Hello,

We make battery toys and small kitchen and bathroom appliances. For next year's range we need a miniature brushed DC motor in the round 280 frame, a million a year.

It runs on 6 V DC, though our supplies range from 4.5 to 9 V. At 6 V we need 9,900 rpm unloaded, a rated torque of 2.3 mN m at 7,000 rpm or more for 3.3 W drawn, and 13.5 mN m at stall when warm from running. It must turn both ways and survive a reversal from full speed at 9 V. Plus on the marked lug gives clockwise, seen from the shaft end. At 6 V our driver can supply 5 A for a start, and it cuts off a stall after two seconds. A radio receiver sits close by and must not be disturbed.

The interfaces are fixed. The shaft is 2.0 mm and plain, standing 12 mm out of the mounting face. That face has a 6.2 mm pilot, 1.7 mm high, and two plain 2.5 mm holes 14.0 mm apart, in line with the lugs; our pegs enter 1.5 mm. The rear has an 8.5 mm pilot, 2.0 mm high and 8.0 mm over one flat, and two 2.0 mm holes 12.9 mm apart, square to the lugs. The solder lugs stand 5 mm out, 18.5 mm apart.

The body goes into a 27 mm round pocket, with 40 mm behind the mounting face, lugs included. Keep it under 50 g, with no more than 0.5 mm of end play. The pinion loads the shaft sideways with up to 2 N, 8 mm in front of the face. We press pinions on, and that force must not go through the bearings.

Rooms are at 0 to 40 °C and often damp. Nobody will oil the motor, and toys get dropped.

You have presses, moulding, casting, sintering, turning, grinding, wire forming, winding and plating in house or nearby, and the usual component suppliers.

Regards

# The design

**What the ratings ask of the winding**

At 9,900 rpm on 6 V the motor needs a torque constant near 5.6 mN m/A. Two loads then set the currents. The rated 2.3 mN m takes about 0.41 A plus 0.12 A for friction, near the 0.55 A that 3.3 W allows. The 13.5 mN m stall needs about 2.8 A from a warm winding, since friction and saturation take roughly an eighth. So the resistance at the lugs must stay near 2.2 ohms when warm.

**Two ferrite arcs and three teeth**

A one-piece ring of bonded ferrite would need no stops or spring. Its remanence is only about three quarters of sintered ferrite's, so the same speed needs a third more turns. In a full slot that raises the winding resistance by nearly 80% and costs about 40% of the stall torque. I therefore use two sintered arcs, grade Y22H, 2.65 mm thick, 18 mm long and 135° wide.

Three teeth are the fewest that start from any position. Five would run more smoothly, but would add two million coils a year for a smoothness nobody asks for.

The can is 24.2 mm across with a 0.6 mm wall. Inside the arcs and a 0.4 mm air gap, the core is 16.8 mm across and 13 mm long. I estimate 55 µWb per tooth. Through a 3 mm stem that is 55 / (3 × 13) = 1.4 T, which electrical steel carries.

**105 turns of 0.20 mm wire**

With 55 µWb, 105 turns a tooth put the torque constant near 5.6 mN m/A. A coil is about 4.5 m long and 2.46 ohms. Three in delta make 1.64 ohms, and the brushes add about 0.2. At 70 °C the total is 2.16 ohms: 6 / 2.16 = 2.8 A, and 2.8 × 5.6 × 7/8 = 13.6 mN m. Wire of 0.18 mm would reach only about 11 mN m.

A 1.4 mm brush on a 5.2 mm track with 0.4 mm gaps bridges two segments for 22° in every 60°. One coil is then shorted and the other two lie in parallel. A cold start there draws 6 / (1.23 + 0.2) = 4.2 A.

**Holding the magnets in a thin can**

The can is deep drawn from galvanised DX51D steel, so one piece gives front pilot, frame and most of the flux return. DX51D is only a bending grade: the draw needs DX53D or better, which isn't in the model yet. Two half-moon dents stop the magnets' front ends 3.0 mm behind the face. Two lanced tongues stop their edges on one side. A hairpin of 0.8 mm spring wire on the other side pushes each magnet there with about 3 N. At stall the reaction is 13.5 / 2 / 10 = 0.7 N a magnet. A reversal on 9 V, at some 17.7 / 1.84 = 9.6 A, makes it 2.7 N, still just under the spring's 3 N. Glue adds margin and keeps them from sliding rearward when a toy is dropped.

The stops are lanced while the can is empty, over a grooved mandrel.

The can's wall alone would saturate. Half of 55 µWb through 0.6 × 28 mm of it is already 1.6 T, and the tongues' slits interrupt 8 mm of that path. The 20 mm left would need 2.3 T, while mild steel saturates near 2.1 T. A steel flux ring glued round the can, 0.6 mm thick and 18 mm long, brings this down to 27.5 / (0.6 × 38) = 1.2 T.

A closed ring would bring the motor to about 49 g, too close to the 50 g allowed. This one spans 270° and is open over the middle of one magnet, where little flux runs round the can. At the ring's ends the wall alone carries about 0.7 of the 27.5 µWb, which is 0.7 × 27.5 / (0.6 × 28) = 1.1 T.

**Bearings inside a 6.2 mm pilot**

Ball bearings would fit, but the load doesn't call for them. The pinion's 2 N becomes 2.5 N at the front bearing. Over 2.0 × 2.0 mm of bore that is 0.6 MPa, at up to 1.6 m/s on 9 V. That makes 1.0 MPa m/s, and oil-filled sintered bronze carries about 1.8 without service.

The front pilot grips its bush over only 0.9 mm, so an 8 mm flange on the inside of the can's face squares it. The rear bush sits in the cap's pilot, 0.075 to 0.15 mm tight as moulded, under a hot-staked lip. The allowance is large because nylon grows when damp and warm.

The shaft is 420 stainless, hardened and ground to 2.0 mm from end to end. Its rear end stands 0.3 mm proud of the rear pilot, so a pinion press can back it up directly.

**End play from a stack of 26 sheets**

Sheets and mouldings scatter too much to set the end play by themselves. A brass spacer is pressed on the shaft to a gauge length from the oil washer at the far end. That leaves 0.3 mm of play between nylon thrust washers, and 0.55 mm behind the spacer takes up the scatter.

**Commutator and brushes**

Peaks above 4 A would burn thin metal finger brushes, so the brushes are copper graphite, 1.4 × 2.4 mm. Spring-loaded cartridges would need a tube, a spring and a pigtail each. A phosphor bronze leaf, 0.12 × 3 mm, is spring, holder and conductor in one. It presses with about 0.24 N when new, and about 0.1 N after 1 mm of wear. A rubber pad stuck on its back damps it.

Each segment is centred on a slot, so a coil is shorted while its tooth faces the middle of a magnet. The brushes therefore stand on the magnets' centre line.

The segments are copper on a bakelite sleeve, shut in by a bakelite ring; a thermoset keeps its shape while hooks and varistor are joined. A ring varistor across the three segments quenches sparks for the radio's sake. A fibre washer keeps bearing oil off the track.

**Making a million**

The can, sheets, segments, terminals and leaves are stamped from strip. The flux ring is cut and bent from the can's strip. The sheets lock together with half-sheared pegs; the last one has holes instead, so that no peg stands out. Cap and core insulators are injection moulded in PA6, and sleeve and ring are compression moulded. The bushes are pressed to shape, so each chamfer ends in a small flat for the punch. Magnets, brushes, varistor and washers are bought.

There are no leads. Current enters through tinned brass lugs, each clinched to its leaf by two eyelets.

**Assembly**

1. Press the shaft into the stacked core, add the insulators and bond on the commutator.
2. Wind the coils through the hooks, close and join the hooks, solder the varistor, skim the track and balance.
3. Press on the oil washer and spacer, and add the thrust washers.
4. Glue the flux ring round the can, from the front, and fit bush, magnets and spring inside.
5. Fit the rear bush and both brush sets in the cap. Lift the leaves by their tails, 0.6 mm at the brush, so that the oil washer passes, and put the rotor in.
6. Slide the can over. An index notch lets the cap in one way round only, which fixes the polarity. Bend in two tabs.

The staked tabs mean that the motor is replaced, not repaired.

**Check against the brief**

- 27 mm pocket: met, 24.4 mm over the flared rim and 25.4 mm over the flux ring.
- 40 mm behind the face: met, 35.7 mm.
- 50 g: met by calculation, at about 47 g: can 12, magnets 11, core 11, flux ring 5, copper 4, the rest 4.
- Shaft, pilots, holes and lugs: met as given. Pegs entering 1.5 mm clear the rotor by at least 0.85 mm.
- End play: 0.3 mm as drawn; the tolerances of can, cap, bushes and washers must still be summed against the 0.2 mm left.
- Side load: met on bearing pressure; wear life to be tested.
- Pinion pressing: met with the rear shaft end backed up.
- Speeds and 3.3 W: at 55 µWb, which the can carries only with its flux ring, 6 V less the winding's drop gives about 9,800 rpm unloaded and 8,300 at the rated torque, for 6 × 0.53 = 3.2 W. The unloaded speed is thus 1% short, which about one turn fewer a tooth would mend; to be tested, and the turns corrected.
- Stall torque: not yet shown, 13.6 mN m calculated against 13.5, with the can and flux ring at 1.2 T. Stall has almost no margin and hangs on the flux estimate, so it must be measured before release. If it falls short, it takes stronger magnets and fewer, thicker turns.
- 4.5 V: about 10 mN m at stall, enough to start the rated 2.3.
- 5 A at 6 V: met by calculation, 4.2 A at 20 °C and 4.5 A at 0 °C. At 9 V a start at 0 °C would draw 6.8 A, so the driver must limit it. A reversal draws nearly twice a start's current, over 5 A even on 6 V. Whether the driver limits both is still to be asked of the buyer.
- Two-second stall: at 9 V the coil that lies straight across the brushes takes about 23 W. Its 1.3 g of copper heats by some 46 K a second at first, from 70 to about 150 °C. To be tested.
- Reversal at 9 V: I estimate 235 kA/m against the 280 that the magnets bear at 20 °C. Ferrite bears some 6% less at 0 °C, where the current also rises: to be worked out, with a grade of higher coercivity if needed, and to be tested.
- Direction: met by the magnets' order and a pip beside the plus lug. It runs both ways alike, as the brushes stand on the magnets' centre line.
- Radio noise and drops: to be tested.
- Damp rooms: the rear bush's grip is to be tested, and the open holes in both ends let moisture and dust in. The bare steel spring and core edges therefore need a rust-proof finish, still missing from the model.

The other weak spot is soldering. PA6 softens under a slow iron, so the lugs need short, hot joints.

design.py (build123d, millimetres) builds the pieces and their assembly, and ends with product, the parts list, where each made piece names the folder of its shop programs. Its other words: bodies: what moves as one, the first standing still; joins: how the copies of a body hold; joints: a tree, each at 0 in the pose drawn; flexible: thin and springy; springs: their two ends; cables: drawn only; order: each copy with the way it comes from, and how far; show: about six seconds of the product at work; stands: false if it is held, hung or bolted down; mounted: what a wall, door or bench holds; set: formed after fitting; part_of: the larger machine; in_place: wound, tied or threaded where it sits; yearly: how many are made in a year; spec: the ratings, loads, sizes and flows of such a product; aside: pushed off its place meanwhile; drives: what moves each axis; tolerances: datums, sizes and fits that matter, by piece. Part 1 of 2:

FILE: design.py
"""Miniature brushed DC motor, round 280 frame, 6 V winding.

Places along the motor ("_Z") run rearward from the can's front face. Across it, the lugs lie on X
and the magnets, brushes and staked tabs on Y.
"""
from functools import cache
from math import asin, cos, degrees, pi, radians, sin, tan

from build123d import *


# Shaft: one ground diameter from end to end, the standard 2 mm seat for pinions and pulleys
SHAFT_D = 2.0
SHAFT_OUT = 12.0
SHAFT_L = 45.0  # rear end
SHAFT_CHAMFER = 0.25
LEAD_IN = 0.3

# Can: 280-frame mounting face, with its pilot and two plain holes 14 apart; pegs or screws may enter 1.5 deep
CAN_D = 24.2
CAN_L = 29.2
CAN_WALL = 0.6
CAN_EDGE_R = 1.2
FLARE, FLARE_L = 0.1, 1.2
BOSS_D, BOSS_H, BOSS_ROOT_R, BOSS_EDGE_R = 6.2, 1.7, 0.2, 0.2
MOUNT_HOLE_D, MOUNT_PITCH = 2.5, 14.0
NOTCH_W, NOTCH_Z, NOTCH_R, NOTCH_MOUTH_R = 5.2, 27.0, 0.3, 0.6
TAB_W, TAB_BEND_R, TAB_REACH, TAB_CORNER_R = 2.6, 0.5, 0.8, 0.7
INDEX_D, INDEX_ANGLE = 2.0, 45  # notch in the rim that lets the cap in one way round only
DENT_BALL_R, DENT_DEPTH = 2.2, 0.7
TONGUE_Z, TONGUE_L, TONGUE_ROOT_ANGLE, TONGUE_DEPTH = 8.5, 8.0, 8, 0.7  # magnet stops in the far wall
CAN_R = CAN_D / 2
BORE_R = CAN_R - CAN_WALL
SEAT_D = BOSS_D - 2 * CAN_WALL
TAB_SEAT_Z = NOTCH_Z + TAB_BEND_R

# Bushes, oil-filled
BUSH_GRIP = 0.04
BUSH_BORE = 2.02
BUSH_L, BUSH_NECK_D, BUSH_NECK_L = 2.2, 4.2, 0.5
BUSH_RECESS, BUSH_MOUTH = 0.5, 0.3
BUSH_CHAMFER, BUSH_LAND = 0.1, 0.15
BUSH_FLANGE_D, BUSH_FLANGE_T, BUSH_ROOT_R = 8.0, 0.8, 0.3  # of the front bush
BUSH_D = SEAT_D + BUSH_GRIP
FRONT_BUSH_Z = BUSH_RECESS - BOSS_H

# Magnets and their spring
MAGNET_Z = 3.0
MAGNET_L, MAGNET_T, MAGNET_ARC, MAGNET_CHAMFER, BOND_LINE = 18.0, 2.65, 135, 0.5, 0.05
SPRING_WIRE, SPRING_BEND_R, SPRING_SPLAY, SPRING_FOOT = 0.8, 2.5, 10, 3.0
SPRING_Z, SPRING_CROWN = 6.0, 0.4  # centre of the bow and the straight in its middle
SPRING_PRELOAD = 3  # degrees: 3 N on each magnet against 0.7 N at stall, 730 MPa
MAGNET_EDGE_ANGLE = 90 - MAGNET_ARC / 2
SPRING_SEAT_R = BORE_R - SPRING_WIRE / 2
SPRING_SEAT_ANGLE = MAGNET_EDGE_ANGLE - degrees(asin(SPRING_WIRE / 2 / SPRING_SEAT_R))

# Flux ring, bonded round the can: beside the tongues' slits the wall alone would saturate
FLUX_RING_T, FLUX_RING_L, FLUX_RING_ARC, FLUX_RING_PLAY = 0.6, 18.0, 270, 0.02
FLUX_RING_R = CAN_R + FLUX_RING_PLAY / 2 + FLUX_RING_T

# Rotor core
TEETH = 3
AIR_GAP = 0.4
SHEET_T, SHEETS = 0.5, 26
STEM_W, HUB_R, SLOT_MOUTH = 3.0, 2.3, 2.0
SHOE_T, SHOE_UNDER_R, SHEET_CORNER_R = 1.7, 10.5, 0.25
INTERLOCK_D, INTERLOCK_H, INTERLOCK_R = 0.8, 0.25, 5.5
CORE_BORE = 1.94  # over three lands 0.3 wide, which the shaft crushes with 1.1 kN in all
RELIEF_W, RELIEF_DEPTH = 1.5, 0.1  # between the lands, under each tooth
CORE_R = BORE_R - BOND_LINE - MAGNET_T - AIR_GAP
CORE_L = SHEETS * SHEET_T
CORE_Z = MAGNET_Z + (MAGNET_L - CORE_L) / 2
SLOT_ANGLE = 180 / TEETH

# Core insulators
LINER_T = 0.6  # thinnest wall that fills
LINER_L, LINER_PLAY, LINER_CHAMFER, LINER_EDGE_R = 2.5, 0.05, 0.15, 0.4
INSULATOR_R, INSULATOR_H, INSULATOR_MOUTH = 8.0, 3.0, 3.2
COLLAR_D, COLLAR_BORE, COLLAR_H = 4.2, 2.1, 1.6
GUARD_R, GUARD_W, GUARD_T = 6.5, 6.0, 0.7
DOG_W, DOG_H, DOG_PLAY = 1.2, 0.8, 0.1

# Coils, joined in delta
WIRE_D, WIRE_PITCH = 0.2, 0.22
COIL_START_R = 2.3
TRAVERSE = (0, 15, 1, 14, 1, 14, 1, 13, 5, 8)  # pitches along the tooth at which each layer ends: 105 turns
LEAD_BEND_R, LEAD_RUN, LEAD_RISE = 0.3, 1.1, 0.5

# Commutator
TRACK_D, TRACK_END_Z, SEGMENT_T, SEGMENT_GAP = 5.2, 28.8, 0.4, 0.4
SKIM, SKIM_RUN_OUT = 0.05, 0.1  # taken off the track, as far as this from the ring
TAIL_W, TAIL_BEND_R, HOOK_Z, HOOK_LEG = 1.2, 0.35, 22.1, 0.7
FLANGE_R, FLANGE_Z, FLANGE_T, RISER_PLAY = 4.8, 22.4, 0.8, 0.2
HOOK_OPEN_H = 1.4  # how far the hook stands out to catch the wire during winding
ANVIL_Z = 21.7  # front of the pads that back the hooks
SLEEVE_BORE = 2.04  # bonded, as the thermoset bears no press fit
SLEEVE_NOSE, SEAT_DRAFT, RIB_W, RIB_H = 0.1, 0.5, 0.25, 0.2
RING_D, RING_L, RING_PLAY = 7.9, 1.3, 0.02  # bonded, so that it stands free of stress
CLAW_W, CLAW_T, CLAW_ROOT_R, CLAW_PLAY = 1.6, 1.2, 3.2, 0.2
VARISTOR_D, VARISTOR_BORE, VARISTOR_T = 12.0, 8.0, 1.0
SEGMENT_R = TRACK_D / 2 + SKIM
SLEEVE_R = SEGMENT_R - SEGMENT_T
SLEEVE_Z = CORE_Z + CORE_L + COLLAR_H
RISER_Z = FLANGE_Z + FLANGE_T
RING_Z = RISER_Z + SEGMENT_T
TRACK_Z = RING_Z + RING_L + SKIM_RUN_OUT
SLEEVE_END_Z = TRACK_END_Z + SLEEVE_NOSE
TAIL_R = FLANGE_R + TAIL_BEND_R
HOOK_R = TAIL_R + SEGMENT_T + WIRE_D / 2
SEGMENT_ARC = 2 * SLOT_ANGLE - degrees(SEGMENT_GAP / (TRACK_D / 2))

# Spacer and washers. The spacer is pressed to a gauge length from the oil washer, which sets the end play;
# the gap of 0.55 behind it takes up the scatter of the sheets and mouldings.
END_PLAY = 0.3
WASHER_D, WASHER_BORE, WASHER_T = 5.0, 2.2, 0.3  # nylon washer M2
OIL_WASHER_D, OIL_WASHER_BORE, OIL_WASHER_T = 6.0, 1.95, 0.5
SPACER_D, SPACER_BORE, SPACER_L, SPACER_CHAMFER = 4.0, 1.98, 1.5, 0.2
SPACER_Z = CAN_WALL + BUSH_FLANGE_T + END_PLAY / 2 + WASHER_T
REAR_WASHER_Z = SLEEVE_END_Z + OIL_WASHER_T
REAR_BUSH_Z = REAR_WASHER_Z + WASHER_T + END_PLAY / 2

# End cap
CAP_D, CAP_T, CAP_EDGE_R = 23.8, 1.5, 0.7
GROOVE_W, GROOVE_DEPTH = 4.6, 0.9
PIP_D, PIP_H, PIP_R, PIP_ANGLE = 1.6, 0.5, 10.3, 125  # marks the plus lug
SPIGOT_L, SPIGOT_SEAT_L, SPIGOT_WALL, SPIGOT_PLAY = 4.2, 2.8, 1.0, 0.02
CAP_BOSS_D, CAP_BOSS_H, CAP_BOSS_FLAT, CAP_SHAFT_HOLE_D = 8.5, 2.0, 8.0, 2.6  # 280-frame rear pilot
CAP_SEAT_D = 4.95  # press fit for the bush
CAP_SEAT_UNDER, CAP_SEAT_OVER = 0.06, 0.015  # as moulded, so that it still grips when damp and warm
LIP_D, LIP_T = 4.3, 0.3  # hot-staked over the bush's shoulder
LIP_RIDGE_W, LIP_RIDGE_H = 0.5, 0.2  # the lip as moulded
CAP_HOLE_D, CAP_HOLE_PITCH = 2.0, 12.9
RECESS_INNER_R, RECESS_OUTER_R, RECESS_DEPTH, RECESS_BAR_W = 5.3, 8.1, 0.3, 4.0
POCKET_W, POCKET_R, POCKET_FLOOR_T, KEY_PLAY = 3.0, 8.9, 1.0, 0.2
FLOOR_FILLET, OIL_WELL_D = 0.3, 6.8
HOLDER_X, HOLDER_H, HOLDER_GRIP = 7.3, 3.0, 0.04  # grooved blocks that pinch terminal and leaf together
CHANNEL_W, CHANNEL_T = 4.1, 1.6  # room for the eyelets in each holder
DRAFT = 1

# Terminals
LUG_W, LUG_OUT, LUG_EYE_D = 2.7, 5.0, 1.7
LUG_T, LUG_PITCH = 0.3, 18.5
HEAD_W, HEAD_L, HEAD_CORNER_R = 6.4, 3.2, 0.3
EYELET_D, EYELET_PITCH, EYELET_HEAD_D, EYELET_HEAD_T = 1.0, 2.2, 1.6, 0.1
LUG_GRIP, LUG_PLAY = 0.04, 0.1  # the slot is tight across the thickness and free across the width
BARB_W, BARB_H = 1.2, 0.25  # staked in the cap's groove after fitting
EYELET_H = 0.35  # as drawn, before it is rolled over
LUG_X = (LUG_PITCH - LUG_T) / 2  # inner face

# Brush gear
BRUSH_T, BRUSH_W, BRUSH_L = 1.4, 2.4, 1.9  # round the track, along it, and outward
BRUSH_Z, TENON_W, TENON_L, TENON_CHAMFER = 26.8, 1.2, 0.9, 0.15
LEAF_T, LEAF_W, LEAF_BEND_R, LEAF_TIP, LEAF_CORNER_R = 0.12, 3.0, 0.5, 1.9, 0.3
LEAF_PRELOAD = 11  # degrees: 0.24 N on a new brush, 0.1 N after 1 mm of wear, 300 MPa
LEAF_HOLE_D, TENON_PLAY = 1.4, 0.1
JAW_W, JAW_H, JAW_BEND_R, JAW_GRIP = 1.1, 0.55, 0.25, 0.2  # the tenon wedges them open; each presses 5 N
LIFTER_W, LIFTER_X = 1.0, 5.5  # the leaf's tail, which reaches out past the varistor
BRUSH_LIFT = 0.6  # lets the oil washer pass
DAMPER_L, DAMPER_T, DAMPER_X = 5.5, 0.5, 4.5
JAW_FACE = (TENON_W - JAW_GRIP) / 2  # from the middle of the strip
JAW_ROOT = JAW_FACE + LEAF_T + JAW_BEND_R
WINDOW_L, WINDOW_W = BRUSH_T + TENON_PLAY, 2 * JAW_ROOT + LEAF_T
LUG_L = CAN_L + CAP_T + LUG_OUT - BRUSH_Z  # from the middle of the terminal's head
PAD_H = CAN_L - BRUSH_Z - HEAD_L / 2
LEAF_Y = TRACK_D / 2 + BRUSH_L  # face that the brush sits on

ON_BASE = (Align.CENTER, Align.CENTER, Align.MIN)
HANGING = (Align.CENTER, Align.CENTER, Align.MAX)
OUTWARD = (Align.MIN, Align.CENTER)
UPWARD = (Align.CENTER, Align.MIN)
INDEX_PLANE = Plane.YZ.rotated((0, 0, INDEX_ANGLE))


def polar(radius, angle):
    return radius * cos(radians(angle)), radius * sin(radians(angle))


def corners(sketch, *points):
    """The sketch's vertices nearest to these points."""
    return [sketch.vertices().sort_by_distance((*point, 0))[0] for point in points]


def bent_wire(route, diameter):
    """Round wire along a route of (corner, bend radius, how far the wire climbs along X in that bend)."""
    edges, reached = [], route[0][0]
    for (corner, radius, climb), (after, _, _) in zip(route[1:], route[2:]):
        climbed = corner + Vector(climb, 0, 0)
        come, go = (corner - reached).normalized(), (after - climbed).normalized()
        setback = radius * tan(radians(come.get_angle(go)) / 2)
        start, end = corner - come * setback, climbed + go * setback
        edges.append(Edge.make_line(reached, start))
        bend = Edge.make_tangent_arc(start, come, corner + go * setback)
        if climb:
            shares, rise = [k / 6 for k in range(7)], Vector(climb, 0, 0)
            tangents = [come, *(bend % share + rise / bend.length for share in shares[1:-1]), go]
            bend = Edge.make_spline([bend @ share + rise * share for share in shares], tangents,
                                    parameters=[bend.length * share for share in shares], scale=False)
        edges.append(bend)
        reached = end
    edges.append(Edge.make_line(reached, route[-1][0]))
    with BuildPart() as wire:
        with BuildSketch(Plane(route[0][0], z_dir=route[1][0] - route[0][0])):
            Circle(diameter / 2)
        sweep(path=Wire(edges))
    return wire.part


# Stator

def can_section():
    """Half section of the drawn cup."""
    with BuildSketch() as section:
        Polygon((SEAT_D / 2, -BOSS_H), (BOSS_D / 2, -BOSS_H), (BOSS_D / 2, 0), (CAN_R, 0),
                (CAN_R, CAN_L - FLARE_L), (CAN_R + FLARE, CAN_L), (BORE_R + FLARE, CAN_L),
                (BORE_R, CAN_L - FLARE_L), (BORE_R, CAN_WALL), (SEAT_D / 2, CAN_WALL), align=None)
        fillet(corners(section, (CAN_R, 0)), CAN_EDGE_R)
        fillet(corners(section, (BORE_R, CAN_WALL)), CAN_EDGE_R - CAN_WALL)
        fillet(corners(section, (BOSS_D / 2, -BOSS_H)), BOSS_EDGE_R)
        fillet(corners(section, (BOSS_D / 2, 0)), BOSS_ROOT_R)
        fillet(corners(section, (SEAT_D / 2, CAN_WALL)), BOSS_ROOT_R + CAN_WALL)
    return Plane.XZ * section.sketch


def tongue_arc(radius):
    """One face of a lanced tongue, from its root in the wall to the magnet's edge."""
    return Edge.make_three_point_arc(polar(radius, TONGUE_ROOT_ANGLE),
                                     polar(radius - TONGUE_DEPTH / 2, (TONGUE_ROOT_ANGLE + MAGNET_EDGE_ANGLE) / 2),
                                     polar(radius - TONGUE_DEPTH, MAGNET_EDGE_ANGLE))


def half_moon(ball_r, inside_r):
    """The half of a ball that lies in front of the magnets and within inside_r of the axis."""
    with BuildPart() as moon:
        with Locations((0, CAN_R + DENT_BALL_R - DENT_DEPTH, MAGNET_Z)):
            Sphere(ball_r)
        Cylinder(inside_r, MAGNET_Z, align=ON_BASE, mode=Mode.INTERSECT)
    return moon.part


def make_can(lanced=True, staked=True):
    """Frame and flux return. Its magnet stops are lanced while it is empty, and its tabs staked once the cap is in."""
    section = can_section()
    tab_l = TAB_REACH + pi / 2 * (TAB_BEND_R + CAN_WALL / 2)

    with BuildPart() as tab:
        with BuildSketch(Plane.XZ) as bend:
            tip_r, top_z = BORE_R - TAB_BEND_R - TAB_REACH, TAB_SEAT_Z + CAN_WALL
            root_z = NOTCH_Z - CAN_WALL
            Polygon((BORE_R, root_z), (CAN_R, root_z), (CAN_R, top_z), (POCKET_R, top_z),
                    (POCKET_R, TAB_SEAT_Z), (BORE_R, TAB_SEAT_Z), align=None)
            fillet(corners(bend, (CAN_R, top_z)), TAB_BEND_R + CAN_WALL)
            fillet(corners(bend, (BORE_R, TAB_SEAT_Z)), TAB_BEND_R)
        revolve(axis=Axis.Z, revolution_arc=180)
        with BuildSketch():
            with Locations((0, tip_r)):
                RectangleRounded(TAB_W, CAN_R, TAB_CORNER_R, align=UPWARD)
        extrude(amount=CAN_L, mode=Mode.INTERSECT)

    bump, hollow = half_moon(DENT_BALL_R + CAN_WALL, BORE_R + CAN_WALL / 2), half_moon(DENT_BALL_R, CAN_D)

    with BuildPart() as can:
        revolve(section, Axis.Z)
        # mounting holes
        with GridLocations(MOUNT_PITCH, 0, 2, 1):
            Cylinder(MOUNT_HOLE_D / 2, CAN_WALL, align=ON_BASE, mode=Mode.SUBTRACT)
        # rim notches, each with a tab left in its middle
        with BuildSketch(Plane.XZ) as notch:
            with Locations((0, NOTCH_Z)):
                Rectangle(NOTCH_W, CAN_L - NOTCH_Z, align=UPWARD)
            with Locations((0, CAN_L)):
                Rectangle(2 * NOTCH_W, CAN_WALL, align=UPWARD)
            fillet(corners(notch, (-NOTCH_W / 2, NOTCH_Z), (NOTCH_W / 2, NOTCH_Z)), NOTCH_R)
            fillet(corners(notch, (-NOTCH_W / 2, CAN_L), (NOTCH_W / 2, CAN_L)), NOTCH_MOUTH_R)
            if not staked:
                with Locations((0, NOTCH_Z)):
                    RectangleRounded(TAB_W, 2 * tab_l, TAB_CORNER_R, mode=Mode.SUBTRACT)
        extrude(amount=CAN_D, both=True, mode=Mode.SUBTRACT)
        # index notch
        with BuildSketch(INDEX_PLANE):
            with Locations((0, CAN_L)):
                Circle(INDEX_D / 2)
        extrude(amount=CAN_D, mode=Mode.SUBTRACT)
        if lanced:
            # half-moon dents that stop the magnets' front ends
            with PolarLocations(0, 2):
                add(bump)
                add(hollow, mode=Mode.SUBTRACT)
            # two lanced tongues that stop the magnets' edges
            with BuildSketch(Plane.XY.offset(TONGUE_Z)):
                Polygon((0, 0), polar(CAN_D, TONGUE_ROOT_ANGLE), polar(CAN_D, MAGNET_EDGE_ANGLE), align=None)
                mirror(about=Plane.XZ)
            extrude(amount=TONGUE_L, dir=(0, 0, 1), mode=Mode.SUBTRACT)
            with BuildSketch(Plane.XY.offset(TONGUE_Z)):
                with BuildLine():
                    inner, outer = tongue_arc(BORE_R), tongue_arc(CAN_R)
                    add([inner, outer])
                    Line(inner @ 0, outer @ 0)
                    Line(inner @ 1, outer @ 1)
                make_face()
                mirror(about=Plane.XZ)
            extrude(amount=TONGUE_L, dir=(0, 0, 1))
        # tabs bent over the cap
        if staked:
            with PolarLocations(0, 2):
                add(tab.part)
    return can.part


def bush_end(bore, outside, face_z, way, neck_r, neck_l):
    """One end of a bush's half section, from the bore outward. Each chamfer ends in a land for the punch."""
    mouth_r = BUSH_BORE / 2 + BUSH_LAND
    return [(r, face_z + way * depth) for r, depth in (
        (bore / 2, BUSH_MOUTH), (mouth_r, BUSH_MOUTH), (mouth_r + BUSH_MOUTH, 0),
        (neck_r - BUSH_CHAMFER, 0), (neck_r, neck_l), (outside / 2, neck_l))]


def make_flanged_bush(bore=BUSH_BORE, outside=BUSH_D):
    """Front bearing. Its flange lies on the inside of the can's face, which squares it and takes the thrust."""
    shoulder_z = CAN_WALL - FRONT_BUSH_Z
    nose = bush_end(bore, outside, 0, 1, BUSH_D / 2 - BUSH_LAND, BUSH_CHAMFER)
    flange = bush_end(bore, BUSH_FLANGE_D, shoulder_z + BUSH_FLANGE_T, -1, BUSH_FLANGE_D / 2 - BUSH_LAND, BUSH_CHAMFER)
    with BuildPart() as bush:
        with BuildSketch(Plane.XZ) as section:
            Polygon(*nose, (outside / 2, shoulder_z), (BUSH_FLANGE_D / 2, shoulder_z), *reversed(flange), align=None)
            fillet(corners(section, (outside / 2, shoulder_z)), BUSH_ROOT_R)
        revolve(axis=Axis.Z)
    return bush.part


def make_bush(bore=BUSH_BORE, outside=BUSH_D):
    """Rear bearing. The thrust end, on top, has a neck for the cap's staked lip."""
    with BuildPart() as bush:
        with BuildSketch(Plane.XZ):
            Polygon(*bush_end(bore, outside, 0, 1, BUSH_D / 2 - BUSH_LAND, BUSH_CHAMFER),
                    *reversed(bush_end(bore, outside, BUSH_L, -1, BUSH_NECK_D / 2, BUSH_NECK_L)), align=None)
        revolve(axis=Axis.Z)
    return bush.part


def make_magnet():
    with BuildPart() as magnet:
        with BuildSketch(Plane.XZ.rotated((0, 0, MAGNET_EDGE_ANGLE))):
            with Locations((BORE_R - BOND_LINE, 0)):
                Rectangle(MAGNET_T, MAGNET_L, align=(Align.MAX, Align.MIN))
        revolve(axis=Axis.Z, revolution_arc=MAGNET_ARC)
        ends = magnet.edges().group_by(Axis.Z)
        chamfer(ends[0] + ends[-1], MAGNET_CHAMFER)
    return magnet.part


def make_flux_ring():
    """Open over the middle of the south magnet, where the can's wall carries the flux alone."""
    with BuildPart() as ring:
        with BuildSketch(Plane.XZ.rotated((0, 0, 90 - FLUX_RING_ARC / 2))):
            with Locations((FLUX_RING_R, 0)):
                Rectangle(FLUX_RING_T, FLUX_RING_L, align=(Align.MAX, Align.MIN))
        revolve(axis=Axis.Z, revolution_arc=FLUX_RING_ARC)
    return ring.part


def spring_route():
    """A hairpin round the origin: bow, two splayed legs, and two feet that lie along the magnets' edges."""
    foot_y = polar(SPRING_SEAT_R, SPRING_SEAT_ANGLE)[1]
    bow_y = SPRING_BEND_R * tan(radians(90 - SPRING_SPLAY) / 2) + SPRING_CROWN / 2
    knee_z = (foot_y - bow_y) / tan(radians(SPRING_SPLAY)) - SPRING_BEND_R
    side = [(foot_y, knee_z + SPRING_FOOT), (foot_y, knee_z), (bow_y, -SPRING_BEND_R)]
    return [(Vector(0, y, z), SPRING_BEND_R, 0) for y, z in side + [(-y, z) for y, z in reversed(side)]]


def make_magnet_spring():
    return bent_wire(spring_route(), SPRING_WIRE)


# Rotor

def make_shaft():
    with BuildPart() as shaft:
        Cylinder(SHAFT_D / 2, SHAFT_L, align=ON_BASE)
        chamfer(shaft.edges().filter_by(GeomType.CIRCLE), SHAFT_CHAMFER)
    return shaft.part


def core_outline(radius, mouth, grow=0.0):
    """Three T-shaped teeth on a hub; grow moves the slots' walls into the slots."""
    with BuildSketch() as tooth:
        Circle(radius)
        with Locations((CORE_R - SHOE_T - SHOE_UNDER_R, 0)):
            Circle(SHOE_UNDER_R - grow, mode=Mode.SUBTRACT)
        with Locations((mouth / 2 / sin(radians(SLOT_ANGLE)), 0)):
            Polygon((0, 0), polar(CAN_D, -SLOT_ANGLE), polar(CAN_D, SLOT_ANGLE), align=None, mode=Mode.INTERSECT)
        Rectangle(CORE_R - SHOE_T, STEM_W + 2 * grow, align=OUTWARD)
        Rectangle(CORE_R - SHOE_T / 2, STEM_W, align=OUTWARD)
    with BuildSketch() as star:
        Circle(HUB_R + grow)
        with PolarLocations(0, TEETH):
            add(tooth.sketch)
    return star.sketch


@cache
def lamination_outline():
    star = core_outline(CORE_R, SLOT_MOUTH)
    with BuildSketch() as outline:
        add(star)
        fillet([v for v in outline.vertices() if abs(v.Y) > SHEET_CORNER_R], SHEET_CORNER_R)
    return outline.sketch


def bore_reliefs():
    """They leave three lands to grip the shaft, and take the metal that it pushes aside."""
    with BuildSketch() as reliefs:
        with PolarLocations(0, TEETH):
            RectangleRounded(SHAFT_D / 2 + RELIEF_DEPTH, RELIEF_W, SHEET_CORNER_R, align=OUTWARD)
    return reliefs.sketch


def make_end_lamination():
    """The stack's last sheet: its holes take the pegs of the one before."""
    outline = lamination_outline() - bore_reliefs()
    with BuildPart() as sheet:
        extrude(outline, SHEET_T)
        Hole(CORE_BORE / 2)
        with PolarLocations(INTERLOCK_R, TEETH):
            Hole(INTERLOCK_D / 2)
    return sheet.part


def make_lamination():
    """Half-sheared pegs lock each sheet into the next."""
    outline = lamination_outline() - bore_reliefs()
    with BuildPart() as sheet:
        extrude(outline, SHEET_T)
        Hole(CORE_BORE / 2)
        with PolarLocations(INTERLOCK_R, TEETH):
            Cylinder(INTERLOCK_D / 2, INTERLOCK_H, align=ON_BASE, mode=Mode.SUBTRACT)
            with Locations((0, 0, SHEET_T)):
                Cylinder(INTERLOCK_D / 2, INTERLOCK_H, align=ON_BASE)
    return sheet.part


def make_insulator():
    """Covers one end of the core, lines the slots and walls the coil ends in."""
    plate, iron = core_outline(INSULATOR_R, INSULATOR_MOUTH, LINER_T), offset(lamination_outline(), LINER_PLAY)
    with BuildPart() as insulator:
        extrude(plate, LINER_T)
        # round edges under the wire
        top = insulator.edges().group_by(Axis.Z)[-1].filter_by(GeomType.LINE)
        fillet(top.sort_by(SortBy.LENGTH)[-2 * TEETH:], LINER_EDGE_R)
        # slot liners
        with BuildSketch():
            add(plate)
            add(iron, mode=Mode.SUBTRACT)
        extrude(amount=-LINER_L)
        on_iron = [edge for edge in insulator.edges().group_by(Axis.Z)[0]
                   if iron.face().is_inside(edge @ 0.5 + Vector(0, 0, LINER_L), 0.001)]
        chamfer(on_iron, LINER_CHAMFER)
        # collar and coil guards
        Cylinder(COLLAR_D / 2, COLLAR_H, align=ON_BASE)
        with BuildSketch(Plane.XY.offset(LINER_T)):
            with PolarLocations(GUARD_R, TEETH):
                SlotOverall(GUARD_W, GUARD_T, rotation=90)
        extrude(amount=INSULATOR_H - LINER_T, taper=DRAFT)
        Hole(COLLAR_BORE / 2)
        Cone(COLLAR_BORE / 2 + LEAD_IN, COLLAR_BORE / 2, LEAD_IN, align=ON_BASE, mode=Mode.SUBTRACT)
        # notches that clock the commutator
        with BuildSketch(Plane.XY.offset(COLLAR_H)):
            with PolarLocations(0, TEETH, SLOT_ANGLE):
                Rectangle(COLLAR_D, DOG_W + DOG_PLAY, align=OUTWARD)
        extrude(amount=-DOG_H - DOG_PLAY, mode=Mode.SUBTRACT)
    return insulator.part


def coil_route():
    """The wire of one coil, round a tooth on X whose middle is at z = 0, from one hook to the next."""
    first_y, first_z = (STEM_W + WIRE_D) / 2 + LINER_T, (CORE_L + WIRE_D) / 2 + LINER_T
    hook_z = HOOK_Z - CORE_Z - CORE_L / 2

    def corner(step, side, side_layer, end, layer, climb=0):
        point = Vector(COIL_START_R + step * WIRE_PITCH, side * (first_y + side_layer * WIRE_PITCH),
                       end * (first_z + layer * WIRE_PITCH))
        return point, LINER_EDGE_R + WIRE_D / 2, climb * WIRE_PITCH

    def lead(angle, *points):
        return [(Vector(point).rotate(Axis.Z, angle), LEAD_BEND_R, 0) for point in points]

    # each layer really bends wider than the one under it; here all have the first one's radius
    # a layer begins at the front end; the wire steps on by one pitch over the rear end
    turns = []
    for layer, (start, end) in enumerate(zip(TRAVERSE, TRAVERSE[1:])):
        way = 1 if end > start else -1
        turns += [(step, way, max(layer - (step == start), 0), layer) for step in range(start, end, way)]
    turns.append((end, 0, layer, layer))
    wound = [corner(0, 1, 0, 1, 0)]
    for step, way, out, back in turns:
        wound += [corner(step, 1, out, -1, out), corner(step, -1, back, -1, out),
                  corner(step, -1, back, 1, back, way / 2), corner(step + way / 2, 1, back, 1, back, way / 2)]
    wound.pop()
    # each hook takes the start of one coil and, beside it, the finish of the next
    first, last = wound[0][0].rotate(Axis.Z, -SLOT_ANGLE), wound[-1][0].rotate(Axis.Z, SLOT_ANGLE)
    start = lead(SLOT_ANGLE, (HOOK_R, TAIL_W / 2, hook_z), (HOOK_R, first.Y, hook_z), (first.X, first.Y, hook_z))
    finish = lead(-SLOT_ANGLE, (last.X, last.Y, hook_z - LEAD_RISE), (HOOK_R, LEAD_RUN, hook_z + WIRE_PITCH),
                  (HOOK_R, -TAIL_W / 2, hook_z + WIRE_PITCH))
    return start + wound[1:-1] + finish


def make_coil():
    return bent_wire(coil_route(), WIRE_D)


def make_sleeve():
    """Carries the segments; z = 0 is the face that meets the rear insulator."""
    with BuildPart() as sleeve:
        # neck, flange, and the segments' seat, whose draft is their bond line
        with BuildSketch(Plane.XY.offset(RISER_Z - SLEEVE_Z)) as seat:
            Circle(SLEEVE_R)
        extrude(amount=SLEEVE_END_Z - RISER_Z, taper=SEAT_DRAFT)
        extrude(seat.sketch, SLEEVE_Z - RISER_Z, taper=SEAT_DRAFT)
        with Locations((0, 0, FLANGE_Z - SLEEVE_Z)):
            Cylinder(FLANGE_R, FLANGE_T, align=ON_BASE)
        # lugs between the segments' risers
        with BuildSketch(Plane.XY.offset(RISER_Z - SLEEVE_Z)):
            Circle(FLANGE_R)
            with PolarLocations(0, TEETH, SLOT_ANGLE):
                Rectangle(CORE_R, TAIL_W + RISER_PLAY, align=OUTWARD, mode=Mode.SUBTRACT)
        extrude(amount=SEGMENT_T)
        # notches for the ring's claws
        with BuildSketch(Plane.XY.offset(FLANGE_Z - SLEEVE_Z)):
            with PolarLocations(CLAW_ROOT_R - CLAW_PLAY / 2, TEETH):
                Rectangle(FLANGE_R, CLAW_W + CLAW_PLAY, align=OUTWARD)
        extrude(amount=FLANGE_T + SEGMENT_T, mode=Mode.SUBTRACT)
        # pads that take the electrode's force on the hooks
        with BuildSketch(Plane.XY.offset(ANVIL_Z - SLEEVE_Z)):
            with PolarLocations(0, TEETH, SLOT_ANGLE):
                Rectangle(TAIL_R, TAIL_W, align=OUTWARD)
        extrude(amount=RISER_Z - TAIL_BEND_R - ANVIL_Z)
        # ribs that keep the segments apart, below the track
        with BuildSketch(Plane.XY.offset(RING_Z - SLEEVE_Z)):
            with PolarLocations(0, TEETH):
                Rectangle(SLEEVE_R + RIB_H, RIB_W, align=OUTWARD)
        extrude(amount=TRACK_END_Z - RING_Z)
        # dogs
        with BuildSketch():
            with PolarLocations(0, TEETH, SLOT_ANGLE):
                Rectangle(COLLAR_D, DOG_W, align=OUTWARD)
            Circle(SLEEVE_R, mode=Mode.INTERSECT)
        extrude(amount=-DOG_H)
        Hole(SLEEVE_BORE / 2)
        with Locations((0, 0, -DOG_H)):
            Cone(SLEEVE_BORE / 2 + LEAD_IN, SLEEVE_BORE / 2, LEAD_IN, align=ON_BASE, mode=Mode.SUBTRACT)
    return sleeve.part


def tail_section(closed):
    """Side view of a segment's riser and hook, from the track's end; x is the radius, y = 0 the riser's front face."""
    hook_y, end_y = HOOK_Z - RISER_Z, TRACK_END_Z - RISER_Z
    tip_y = hook_y if closed else hook_y - WIRE_D / 2 - SEGMENT_T
    with BuildSketch() as section:
        Polygon((SLEEVE_R, end_y), (SLEEVE_R, 0), (TAIL_R, 0), (TAIL_R, tip_y), (TAIL_R + SEGMENT_T, tip_y),
                (TAIL_R + SEGMENT_T, SEGMENT_T), (SEGMENT_R, SEGMENT_T), (SEGMENT_R, end_y), align=None)
        fillet(corners(section, (TAIL_R, 0), (SEGMENT_R, SEGMENT_T)), TAIL_BEND_R)
        fillet(corners(section, (SLEEVE_R, 0), (TAIL_R + SEGMENT_T, SEGMENT_T)), TAIL_BEND_R + SEGMENT_T)
        # the skimmed track
        with Locations((TRACK_D / 2, TRACK_Z - RISER_Z)):
            Rectangle(SKIM, TRACK_END_Z - TRACK_Z, align=(Align.MIN, Align.MIN), mode=Mode.SUBTRACT)
        if closed:
            eye_r, fold_r, eye_l = WIRE_D / 2, WIRE_D / 2 + SEGMENT_T, WIRE_PITCH + WIRE_D / 2
            with Locations((HOOK_R, hook_y)):
                Circle(fold_r)
                SlotCenterPoint((0, WIRE_PITCH), (0, 0), WIRE_D, mode=Mode.SUBTRACT)
                Polygon((eye_r, 0), (fold_r, 0), (fold_r, eye_l), (fold_r - WIRE_D, HOOK_LEG), (-eye_r, HOOK_LEG),
                        (eye_r, eye_l), align=None)
        else:
            with Locations((TAIL_R + SEGMENT_T, tip_y)):
                Rectangle(HOOK_OPEN_H, SEGMENT_T, align=(Align.MIN, Align.MIN))
            fillet(corners(section, (TAIL_R + SEGMENT_T, tip_y + SEGMENT_T)), TAIL_BEND_R)
            fillet(corners(section, (TAIL_R, tip_y)), TAIL_BEND_R + SEGMENT_T)
    return Plane.XZ * section.sketch


def make_segment(closed=True):
    """A third of the track, with a riser for the varistor and a hook that is closed over the wire."""
    section = tail_section(closed)
    mid_riser = Plane.YZ.offset(VARISTOR_BORE / 2)
    curved, flat = split(section, mid_riser, Keep.BOTTOM), split(section, mid_riser, Keep.TOP)
    track_z = SEGMENT_T + TAIL_BEND_R
    with BuildPart() as segment:
        revolve(curved.rotate(Axis.Z, -SEGMENT_ARC / 2), Axis.Z, SEGMENT_ARC)
        # the neck
        with Locations((0, 0, track_z)):
            with GridLocations(0, TAIL_W + TRACK_D, 1, 2):
                Box(CAN_D, TRACK_D, TRACK_D, align=HANGING, mode=Mode.SUBTRACT)
        with Locations((SEGMENT_R + TAIL_BEND_R, 0, 0)):
            Box(FLANGE_R - SEGMENT_R - TAIL_BEND_R, TAIL_W, SEGMENT_T, align=(Align.MIN, Align.CENTER, Align.MIN))
        extrude(flat, TAIL_W / 2, both=True)
    return segment.part


def plain_ring(outside, bore, thickness):
    with BuildPart() as ring:
        Cylinder(outside / 2, thickness, align=ON_BASE)
        Hole(bore / 2)
    return ring.part


def make_segment_ring():
    """Shuts the segments in and centres the varistor; its three claws lie under the varistor, which keeps it on."""
    with BuildPart() as ring:
        Cylinder(RING_D / 2, RING_L, align=ON_BASE)
        Hole(SEGMENT_R + RING_PLAY / 2)
        chamfer(ring.edges().group_by(Axis.Z)[0].sort_by(SortBy.RADIUS)[0], TAIL_BEND_R)
        with BuildSketch():
            with PolarLocations(CLAW_ROOT_R, TEETH):
                Rectangle(FLANGE_R - CLAW_ROOT_R, CLAW_W, align=OUTWARD)
        extrude(amount=-CLAW_T)
    return ring.part


def make_spacer():
    with BuildPart() as spacer:
        Cylinder(SPACER_D / 2, SPACER_L, align=ON_BASE)
        Hole(SPACER_BORE / 2)
        chamfer(spacer.edges().filter_by(GeomType.CIRCLE), SPACER_CHAMFER)
    return spacer.part


def make_varistor():
    return plain_ring(VARISTOR_D, VARISTOR_BORE, VARISTOR_T)


def make_thrust_washer():
    return plain_ring(WASHER_D, WASHER_BORE, WASHER_T)


def make_oil_washer():
    return plain_ring(OIL_WASHER_D, OIL_WASHER_BORE, OIL_WASHER_T)


# End cap and brush gear

def pocket_outline(grow=0.0):
    """The two round-ended pockets for the can's tabs."""
    with BuildSketch() as outline:
        with PolarLocations(POCKET_R + POCKET_W, 2, 90):
            SlotOverall(2 * (POCKET_W + grow), POCKET_W + 2 * grow)
    return outline.sketch


def terminal_room():
    """What a holder leaves free for the terminal on -X and its leaf's foot; z = 0 is the cap's shoulder."""
    back_x, mouth_z = (LUG_GRIP - LUG_PITCH - LUG_T) / 2, -PAD_H - HOLDER_H
    groove_x, slot_x = back_x + LUG_T + LEAF_T - HOLDER_GRIP, back_x + LUG_T - LUG_GRIP
    with BuildPart() as room:
        # groove with its lead-in, open on the side where the leaf leaves
        with BuildSketch(Plane.XZ.offset(HEAD_W / 2 + LUG_PLAY)):
            Polygon((back_x - LEAD_IN, mouth_z), (groove_x + LEAD_IN, mouth_z), (groove_x, mouth_z + 2 * LEAD_IN),
                    (groove_x, -PAD_H), (back_x, -PAD_H), (back_x, mouth_z + 2 * LEAD_IN), align=None)
        extrude(amount=HEAD_W + 2 * LUG_PLAY, dir=(0, 1, 0))
        with Locations((-LUG_PITCH / 2, 0, mouth_z)):
            Box(CHANNEL_T, CHANNEL_W, HOLDER_H, align=ON_BASE)
        # slot for the lug, with its lead-in
        with BuildSketch(Plane.XZ):
            Polygon((back_x - LEAD_IN, -PAD_H), (slot_x + LEAD_IN, -PAD_H), (slot_x, LEAD_IN - PAD_H), (slot_x, CAP_T),
                    (back_x, CAP_T), (back_x, LEAD_IN - PAD_H), align=None)
        extrude(amount=(LUG_W + LUG_PLAY) / 2, both=True)
    return room.part


def make_end_cap(staked=True):
    """z = 0 is the shoulder that meets the can's rim. Before staking, the bush seat's lip stands up as a ridge."""
    spigot_r, room_r = BORE_R - SPIGOT_PLAY, BORE_R - SPIGOT_WALL
    floor_r = room_r - SPIGOT_L * tan(radians(DRAFT))
    pocket_z = TAB_SEAT_Z - CAN_L
    pockets, pocket_walls, room = pocket_outline(), pocket_outline(SPIGOT_WALL), terminal_room()
    with BuildPart() as cap:
        # rim, spigot, pilot and bush seat
        with BuildSketch(Plane.XZ) as section:
            boss_r, top_z, seat_z = CAP_BOSS_D / 2, CAP_T + CAP_BOSS_H, REAR_BUSH_Z + BUSH_L - CAN_L
            seat_r, neck_z = CAP_SEAT_D / 2, REAR_BUSH_Z + BUSH_NECK_L - CAN_L
            well_z = neck_z - LIP_T
            if staked:
                lip = [(seat_r, neck_z), (LIP_D / 2, neck_z), (LIP_D / 2, well_z)]
            else:
                lip = [(seat_r, well_z), (seat_r + LIP_RIDGE_W / 2, well_z - LIP_RIDGE_H),
                       (seat_r + LIP_RIDGE_W, well_z - LIP_RIDGE_H), (seat_r + LIP_RIDGE_W, well_z)]
            Polygon((room_r, -SPIGOT_L), (spigot_r - LEAD_IN, -SPIGOT_L), (spigot_r, -SPIGOT_SEAT_L), (spigot_r, 0),
                    (CAP_D / 2, 0), (CAP_D / 2, CAP_T), (boss_r, CAP_T), (boss_r, top_z),
                    (CAP_SHAFT_HOLE_D / 2, top_z), (CAP_SHAFT_HOLE_D / 2, seat_z), (seat_r, seat_z), *lip,
                    (OIL_WELL_D / 2, well_z), (OIL_WELL_D / 2, 0), (floor_r, 0), align=None)
            fillet(corners(section, (floor_r, 0)), FLOOR_FILLET)
            fillet(corners(section, (CAP_D / 2, CAP_T)), CAP_EDGE_R)
            chamfer(corners(section, (boss_r, top_z)), LEAD_IN)
        revolve(axis=Axis.Z)
        with Locations((0, CAP_BOSS_FLAT - boss_r, CAP_T)):
            Box(CAP_BOSS_D, CAP_BOSS_D, CAP_BOSS_H, align=(Align.CENTER, Align.MIN, Align.MIN), mode=Mode.SUBTRACT)
        # keys that fill the can's notches
        with BuildSketch():
            Circle(CAP_D / 2)
            Circle(spigot_r - LEAD_IN, mode=Mode.SUBTRACT)
            Rectangle(NOTCH_W - KEY_PLAY, CAN_D, mode=Mode.INTERSECT)
        extrude(amount=pocket_z)
        with BuildSketch(INDEX_PLANE.offset(spigot_r - LEAD_IN)):
            Circle((INDEX_D - KEY_PLAY) / 2)
        index_key = extrude(amount=SPIGOT_WALL, mode=Mode.PRIVATE)
        add(index_key & Cylinder(CAP_D / 2, INDEX_D, align=HANGING, mode=Mode.PRIVATE))
        # walled pockets for the tabs
        with BuildSketch():
            add(pocket_walls)
            Circle(spigot_r - LEAD_IN, mode=Mode.INTERSECT)
        extrude(amount=pocket_z - POCKET_FLOOR_T)
        with BuildSketch(Plane.XY.offset(pocket_z)):
            add(pockets)
        extrude(amount=CAP_T - pocket_z, taper=-DRAFT, mode=Mode.SUBTRACT)
        with BuildSketch(Plane.XZ):
            Polygon((BORE_R - TAB_BEND_R, pocket_z), (BORE_R, pocket_z - TAB_BEND_R), (BORE_R, pocket_z), align=None)
        bend_room = revolve(axis=Axis.Z, mode=Mode.PRIVATE)
        add(bend_room & Box(POCKET_W, 2 * CAN_D, CAN_L, mode=Mode.PRIVATE), mode=Mode.SUBTRACT)
        # terminal holders inside, lug grooves outside, and the slots between them
        with BuildSketch():
            with PolarLocations(HOLDER_X, 2), Locations((0, SPIGOT_WALL / 2)):
                Rectangle(CAN_R, HEAD_W + SPIGOT_WALL, align=OUTWARD)
        holders = extrude(amount=-PAD_H - HOLDER_H, taper=DRAFT, mode=Mode.PRIVATE)
        add(holders & Cylinder(room_r + LEAD_IN, SPIGOT_L, align=HANGING, mode=Mode.PRIVATE))
        with BuildSketch(Plane.XY.offset(CAP_T)):
            Rectangle(CAN_D, GROOVE_W)
            Circle(RECESS_OUTER_R, mode=Mode.SUBTRACT)
        extrude(amount=-GROOVE_DEPTH, mode=Mode.SUBTRACT)
        with PolarLocations(0, 2):
            add(room, mode=Mode.SUBTRACT)
        # shallow arcs and two holes in the rear face
        with BuildSketch(Plane.XY.offset(CAP_T)):
            Circle(RECESS_OUTER_R)
            Circle(RECESS_INNER_R, mode=Mode.SUBTRACT)
            Rectangle(RECESS_BAR_W, CAN_D, mode=Mode.SUBTRACT)
        extrude(amount=-RECESS_DEPTH, mode=Mode.SUBTRACT)
        with GridLocations(0, CAP_HOLE_PITCH, 1, 2):
            Hole(CAP_HOLE_D / 2)
        # polarity pip
        with Locations((*polar(PIP_R, PIP_ANGLE), CAP_T)):
            Cone(PIP_D / 2, PIP_D / 2 - LEAD_IN, PIP_H, align=ON_BASE)
    return cap.part


def terminal_outline():
    """Head round the origin, lug along X."""
    with BuildSketch() as outline:
        RectangleRounded(HEAD_L, HEAD_W, HEAD_CORNER_R)
        with Locations((LUG_L / 2, 0)):
            SlotOverall(LUG_L, LUG_W)
        with Locations((LUG_L - LUG_W / 2, 0)):
            Circle(LUG_EYE_D / 2, mode=Mode.SUBTRACT)
    return outline.sketch


def make_terminal(clinched=True):
    """Solder lug. Two eyelets are rolled over the brush leaf; the cap lies between its head and a staked barb."""
    outline = terminal_outline()
    collar_d = EYELET_D + LUG_T
    with BuildPart() as terminal:
        extrude(outline, LUG_T)
        with Locations((0, 0, LUG_T)), GridLocations(0, EYELET_PITCH, 1, 2):
            Cylinder(collar_d / 2, LEAF_T if clinched else EYELET_H, align=ON_BASE)
            if clinched:
                with Locations((0, 0, LEAF_T)):
                    Cylinder(EYELET_HEAD_D / 2, EYELET_HEAD_T, align=ON_BASE)
            Hole(EYELET_D / 2)
        if clinched:
            root_x = LUG_L - LUG_OUT
            for face_z, mode in ((LUG_T, Mode.ADD), (0, Mode.SUBTRACT)):
                with BuildSketch(Plane.XZ):
                    with Locations((root_x, face_z)):
                        Polygon((0, 0), (-GROOVE_DEPTH, BARB_H), (-GROOVE_DEPTH, 0), align=None)
                extrude(amount=BARB_W / 2, both=True, mode=mode)
    return terminal.part


def leaf_outline(length):
    """The strip seen flat, round the middle of its window, as far as this length toward the foot."""
    with BuildSketch() as outline:
        with Locations((-length, 0)):
            Rectangle(length + LEAF_TIP, LEAF_W, align=OUTWARD)
        Rectangle(LIFTER_X, LIFTER_W, align=OUTWARD)
        fillet(outline.vertices(), LEAF_CORNER_R)
    return outline.sketch


def leaf_window(jaw_tip):
    """The window for the brush's tenon, with a tongue for each jaw left in it."""
    with BuildSketch() as window:
        Rectangle(WINDOW_L, WINDOW_W)
        with PolarLocations(jaw_tip, 2, 90):
            Rectangle(WINDOW_W, JAW_W, align=OUTWARD, mode=Mode.SUBTRACT)
    return window.sketch


def make_brush_leaf():
    """L-shaped spring round the motor's axis: its foot lies on the terminal, its arm grips the brush."""
    outline, window = leaf_outline(CAN_R), leaf_window(JAW_ROOT)
    with BuildPart() as leaf:
        with BuildSketch() as strip:
            foot_x, back_y = LEAF_T - LUG_X, LEAF_Y + LEAF_T
            Polygon((-LUG_X, -HEAD_W / 2), (foot_x, -HEAD_W / 2), (foot_x, LEAF_Y), (LIFTER_X, LEAF_Y),
                    (LIFTER_X, back_y), (-LUG_X, back_y), align=None)
            fillet(corners(strip, (foot_x, LEAF_Y)), LEAF_BEND_R)
            fillet(corners(strip, (-LUG_X, back_y)), LEAF_BEND_R + LEAF_T)
        extrude(amount=LEAF_W / 2, both=True)
        fillet(leaf.edges().filter_by(Axis.X).group_by(Axis.Y)[0], LEAF_CORNER_R)
        # tail and window
        with BuildSketch(Plane.XZ):
            add(outline)
            add(window, mode=Mode.SUBTRACT)
        extrude(amount=CAN_R, both=True, mode=Mode.INTERSECT)
        # jaws, whose bends lead the tenon in
        with BuildSketch(Plane.ZY) as jaw:
            top_y = back_y + JAW_H
            Polygon((JAW_FACE, LEAF_Y), (WINDOW_W / 2, LEAF_Y), (WINDOW_W / 2, back_y), (JAW_FACE + LEAF_T, back_y),
                    (JAW_FACE + LEAF_T, top_y), (JAW_FACE, top_y), align=None)
            fillet(corners(jaw, (JAW_FACE + LEAF_T, back_y)), JAW_BEND_R)
            fillet(corners(jaw, (JAW_FACE, LEAF_Y)), JAW_BEND_R + LEAF_T)
            mirror(about=Plane.YZ)
        extrude(amount=JAW_W / 2, both=True)
        # holes for the eyelets
        with BuildSketch(Plane.YZ.offset(-LUG_X)):
            with GridLocations(EYELET_PITCH, 0, 2, 1):
                Circle(LEAF_HOLE_D / 2)
        extrude(amount=LEAF_T, mode=Mode.SUBTRACT)
    return leaf.part


def make_brush():
    """Stands on the track, round the motor's axis; the leaf bears on the shoulders beside its tenon."""
    on_axis = (Align.CENTER, Align.MIN, Align.CENTER)
    with BuildPart() as brush:
        Box(BRUSH_T, LEAF_Y, BRUSH_W, align=on_axis)
        Box(BRUSH_T, LEAF_Y + TENON_L, TENON_W, align=on_axis)
        chamfer(brush.edges().filter_by(Axis.X).group_by(Axis.Y)[-1], TENON_CHAMFER)
        Hole(TRACK_D / 2)
    return brush.part


def make_damper():
    with BuildPart() as damper:
        with BuildSketch():
            RectangleRounded(DAMPER_L, LEAF_W, DAMPER_T)
        extrude(amount=DAMPER_T)
    return damper.part


MOTOR = Location(Plane((0, 0, CAN_R), x_dir=(0, 1, 0), z_dir=(1, 0, 0)))
TOOTH_ANGLES = [2 * SLOT_ANGLE * k for k in range(TEETH)]
SIDES = (0, 180)


def at(z, turn=0):
    """A place on the motor's axis."""
    return MOTOR * Location((0, 0, z), (0, 0, turn))

SPRING_SEAT = at(SPRING_Z) * Pos(-polar(SPRING_SEAT_R, SPRING_SEAT_ANGLE)[0], 0, 0)

if __name__ == "__main__":
    magnet, lamination, insulator = make_magnet(), make_lamination(), make_insulator()
    coil, segment, washer = make_coil(), make_segment(), make_thrust_washer()
    terminal, leaf, brush, damper = make_terminal(), make_brush_leaf(), make_brush(), make_damper()
    terminal_seat = Location(Plane((-LUG_X - LUG_T, 0, 0), x_dir=(0, 0, 1), z_dir=(1, 0, 0)))
    damper_seat = Location((-DAMPER_X, LEAF_Y + LEAF_T, 0), (-90, 0, 0))
    assembly = Compound(children=[
        at(0) * make_can(),  # Can-1
        at(FRONT_BUSH_Z) * make_flanged_bush(),  # Flanged bush-1
        at(REAR_BUSH_Z + BUSH_L) * Rot(180, 0, 0) * make_bush(),  # Bush-1
        at(MAGNET_Z) * magnet,  # North magnet-1
        at(MAGNET_Z, 180) * magnet,  # South magnet-1
        SPRING_SEAT * make_magnet_spring(),  # Magnet spring-1
        at(MAGNET_Z) * make_flux_ring(),  # Flux ring-1
        at(CAN_L) * make_end_cap(),  # End cap-1
        *[at(BRUSH_Z, side) * terminal_seat * terminal for side in SIDES],  # Terminal
        *[at(BRUSH_Z, side) * leaf for side in SIDES],  # Brush leaf
        *[at(BRUSH_Z, side) * brush for side in SIDES],  # Brush
        *[at(BRUSH_Z, side) * damper_seat * damper for side in SIDES],  # Damper
        at(-SHAFT_OUT) * make_shaft(),  # Shaft-1
        *[at(CORE_Z + k * SHEET_T) * lamination for k in range(SHEETS - 1)],  # Lamination
        at(CORE_Z + CORE_L - SHEET_T) * make_end_lamination(),  # End lamination-1
        at(CORE_Z) * Rot(180, 0, 0) * insulator,  # Insulator-1
        at(CORE_Z + CORE_L) * insulator,  # Insulator-2
        *[at(CORE_Z + CORE_L / 2, angle) * coil for angle in TOOTH_ANGLES],  # Coil
        at(SLEEVE_Z) * make_sleeve(),  # Commutator sleeve-1
        *[at(RISER_Z, angle + SLOT_ANGLE) * segment for angle in TOOTH_ANGLES],  # Segment
        at(RING_Z) * make_segment_ring(),  # Segment ring-1
        at(RING_Z) * make_varistor(),  # Varistor-1
        at(SPACER_Z) * make_spacer(),  # Spacer-1
        at(SLEEVE_END_Z) * make_oil_washer(),  # Oil washer-1
        at(SPACER_Z - WASHER_T) * washer,  # Thrust washer-1
        at(REAR_WASHER_Z) * washer,  # Thrust washer-2
    ])

CORE = [f"Lamination-{k}" for k in range(1, SHEETS)] + ["End lamination-1"]
COILS = [f"Coil-{k + 1}" for k in range(TEETH)]
SEGMENTS = [f"Segment-{k + 1}" for k in range(TEETH)]
MAGNETS = ["North magnet-1", "South magnet-1"]
BRUSH_SETS = ((1, 1), (2, -1))  # each set's number, and whether its brush lies above or below the shaft
FRONT, REAR = [-1, 0, 0], [1, 0, 0]
SPRING_TIPS = [list((SPRING_SEAT * Pos(spring_route()[end][0])).position) for end in (0, -1)]
RATED_TORQUE, STALL_TORQUE, NO_LOAD_RPM = 0.0023, 0.0135, 9900  # N m at 6 V, warm from running

product = {
    "name": "Miniature brushed DC motor, 280 frame, 6 V",
    "yearly": 1000000,
    "pieces": {
        "Can": {"folder": "can", "material": "galvanised steel DX51D", "finish": "zinc steel", "set": True},
        "Flanged bush": {"folder": "flanged_bush", "material": "sintered bronze", "finish": "bronze"},
        "Bush": {"folder": "bush", "material": "sintered bronze", "finish": "bronze"},
        # Y22H bears 280 kA/m; a reversal at full speed on 9 V sets 235 against it
        **{f"{pole} magnet": {
            "bought": f"ferrite arc magnet Y22H, R11.45 x R8.8 x 18, 135 deg, diametral, {pole.lower()} pole inside",
            "material": "ferrite", "finish": "dark grey ceramic", "grams": 5.5} for pole in ("North", "South")},
        "Magnet spring": {"folder": "magnet_spring", "material": "spring steel", "finish": "steel", "flexible": True},
        "Flux ring": {"folder": "flux_ring", "material": "galvanised steel DX51D", "finish": "zinc steel"},
        "End cap": {"folder": "end_cap", "material": "PA6", "finish": "#e9e7df plastic", "set": True},
        "Terminal": {"folder": "terminal", "material": "brass C260", "finish": "tin", "set": True},
        "Brush leaf": {"folder": "brush_leaf", "material": "phosphor bronze", "finish": "phosphor bronze", "flexible": True},
        "Brush": {"bought": "copper-graphite carbon brush 1.4 x 2.4 x 2.8", "material": "graphite",
                  "finish": "#3a3230 plastic", "grams": 0.03},
        "Damper": {"folder": "damper", "material": "rubber NBR", "finish": "black rubber"},
        "Shaft": {"folder": "shaft", "material": "stainless steel 420", "finish": "stainless steel"},
        # the strip comes with an insulating coat on both faces, which parts the sheets from each other
        "Lamination": {"folder": "lamination", "material": "electrical steel M400-50A", "finish": "steel"},
        "End lamination": {"folder": "end_lamination", "material": "electrical steel M400-50A", "finish": "steel"},
        "Insulator": {"folder": "insulator", "material": "PA6", "finish": "#e9e7df plastic"},
        "Coil": {"folder": "coil", "material": "copper", "finish": "copper", "flexible": True},  # enamelled wire
        # sleeve and ring are thermosets: they keep their shape while hooks and varistor are joined
        "Commutator sleeve": {"folder": "sleeve", "material": "bakelite", "finish": "black plastic"},
        "Segment": {"folder": "segment", "material": "copper", "finish": "copper", "set": True},
        "Segment ring": {"folder": "segment_ring", "material": "bakelite", "finish": "black plastic"},
        "Varistor": {"bought": "ring varistor 12 x 8 x 1, three electrodes, 15 V", "material": "ceramic",
                     "finish": "dark grey ceramic", "grams": 0.31},
        "Spacer": {"folder": "spacer", "material": "brass C260", "finish": "brass"},
        "Oil washer": {"bought": "fibre washer 1.95 x 6 x 0.5", "material": "vulcanised fibre",
                       "finish": "#8a3b32 plastic", "grams": 0.016},
        "Thrust washer": {"bought": "NYLON M2"},
    },
    "bodies": {
        "stator": ["Can-1"],
        # the thrust washers float between rotor and bushes; they are counted with the rotor
        "rotor": ["Shaft-1", *CORE, "Insulator-1", "Insulator-2", *COILS, "Commutator sleeve-1", *SEGMENTS,
                  "Segment ring-1", "Varistor-1", "Spacer-1", "Oil washer-1", "Thrust washer-1", "Thrust washer-2"],
    },
    "joins": [
        # both bushes go in on a mandrel that keeps their bore
        ["Flanged bush-1", "Can-1", "press"],
        ["Bush-1", "End cap-1", "stake"],  # it is also a press fit, which keeps it from turning
        ["Can-1", "End cap-1", "stake"],
        *[[magnet, "Can-1", "glue"] for magnet in MAGNETS],
        ["Flux ring-1", "Can-1", "glue"],
        # the spring clings, but friction from its preload holds it most
        *[[magnet, "Magnet spring-1", "magnet"] for magnet in MAGNETS],
        *[join for k, _ in BRUSH_SETS for join in (
            [f"Terminal-{k}", "End cap-1", "stake"],
            [f"Terminal-{k}", f"Brush leaf-{k}", "stake"],
            [f"Brush-{k}", f"Brush leaf-{k}", "clamp"],
            [f"Damper-{k}", f"Brush leaf-{k}", "glue"])],
        *[["Shaft-1", copy, "press"] for copy in (*CORE, "Spacer-1", "Oil washer-1")],
        # heat-cured epoxy beds the sleeve on the shaft, and the segments between sleeve and ring;
        # dogs and ribs carry the torque
        *[["Commutator sleeve-1", copy, "glue"] for copy in ("Shaft-1", *SEGMENTS)],
        *[[segment, "Segment ring-1", "glue"] for segment in SEGMENTS],
        *[[segment, "Varistor-1", "solder"] for segment in SEGMENTS],
        *[[COILS[k], SEGMENTS[k - back], "solder"] for k in range(TEETH) for back in (0, 1)],
    ],
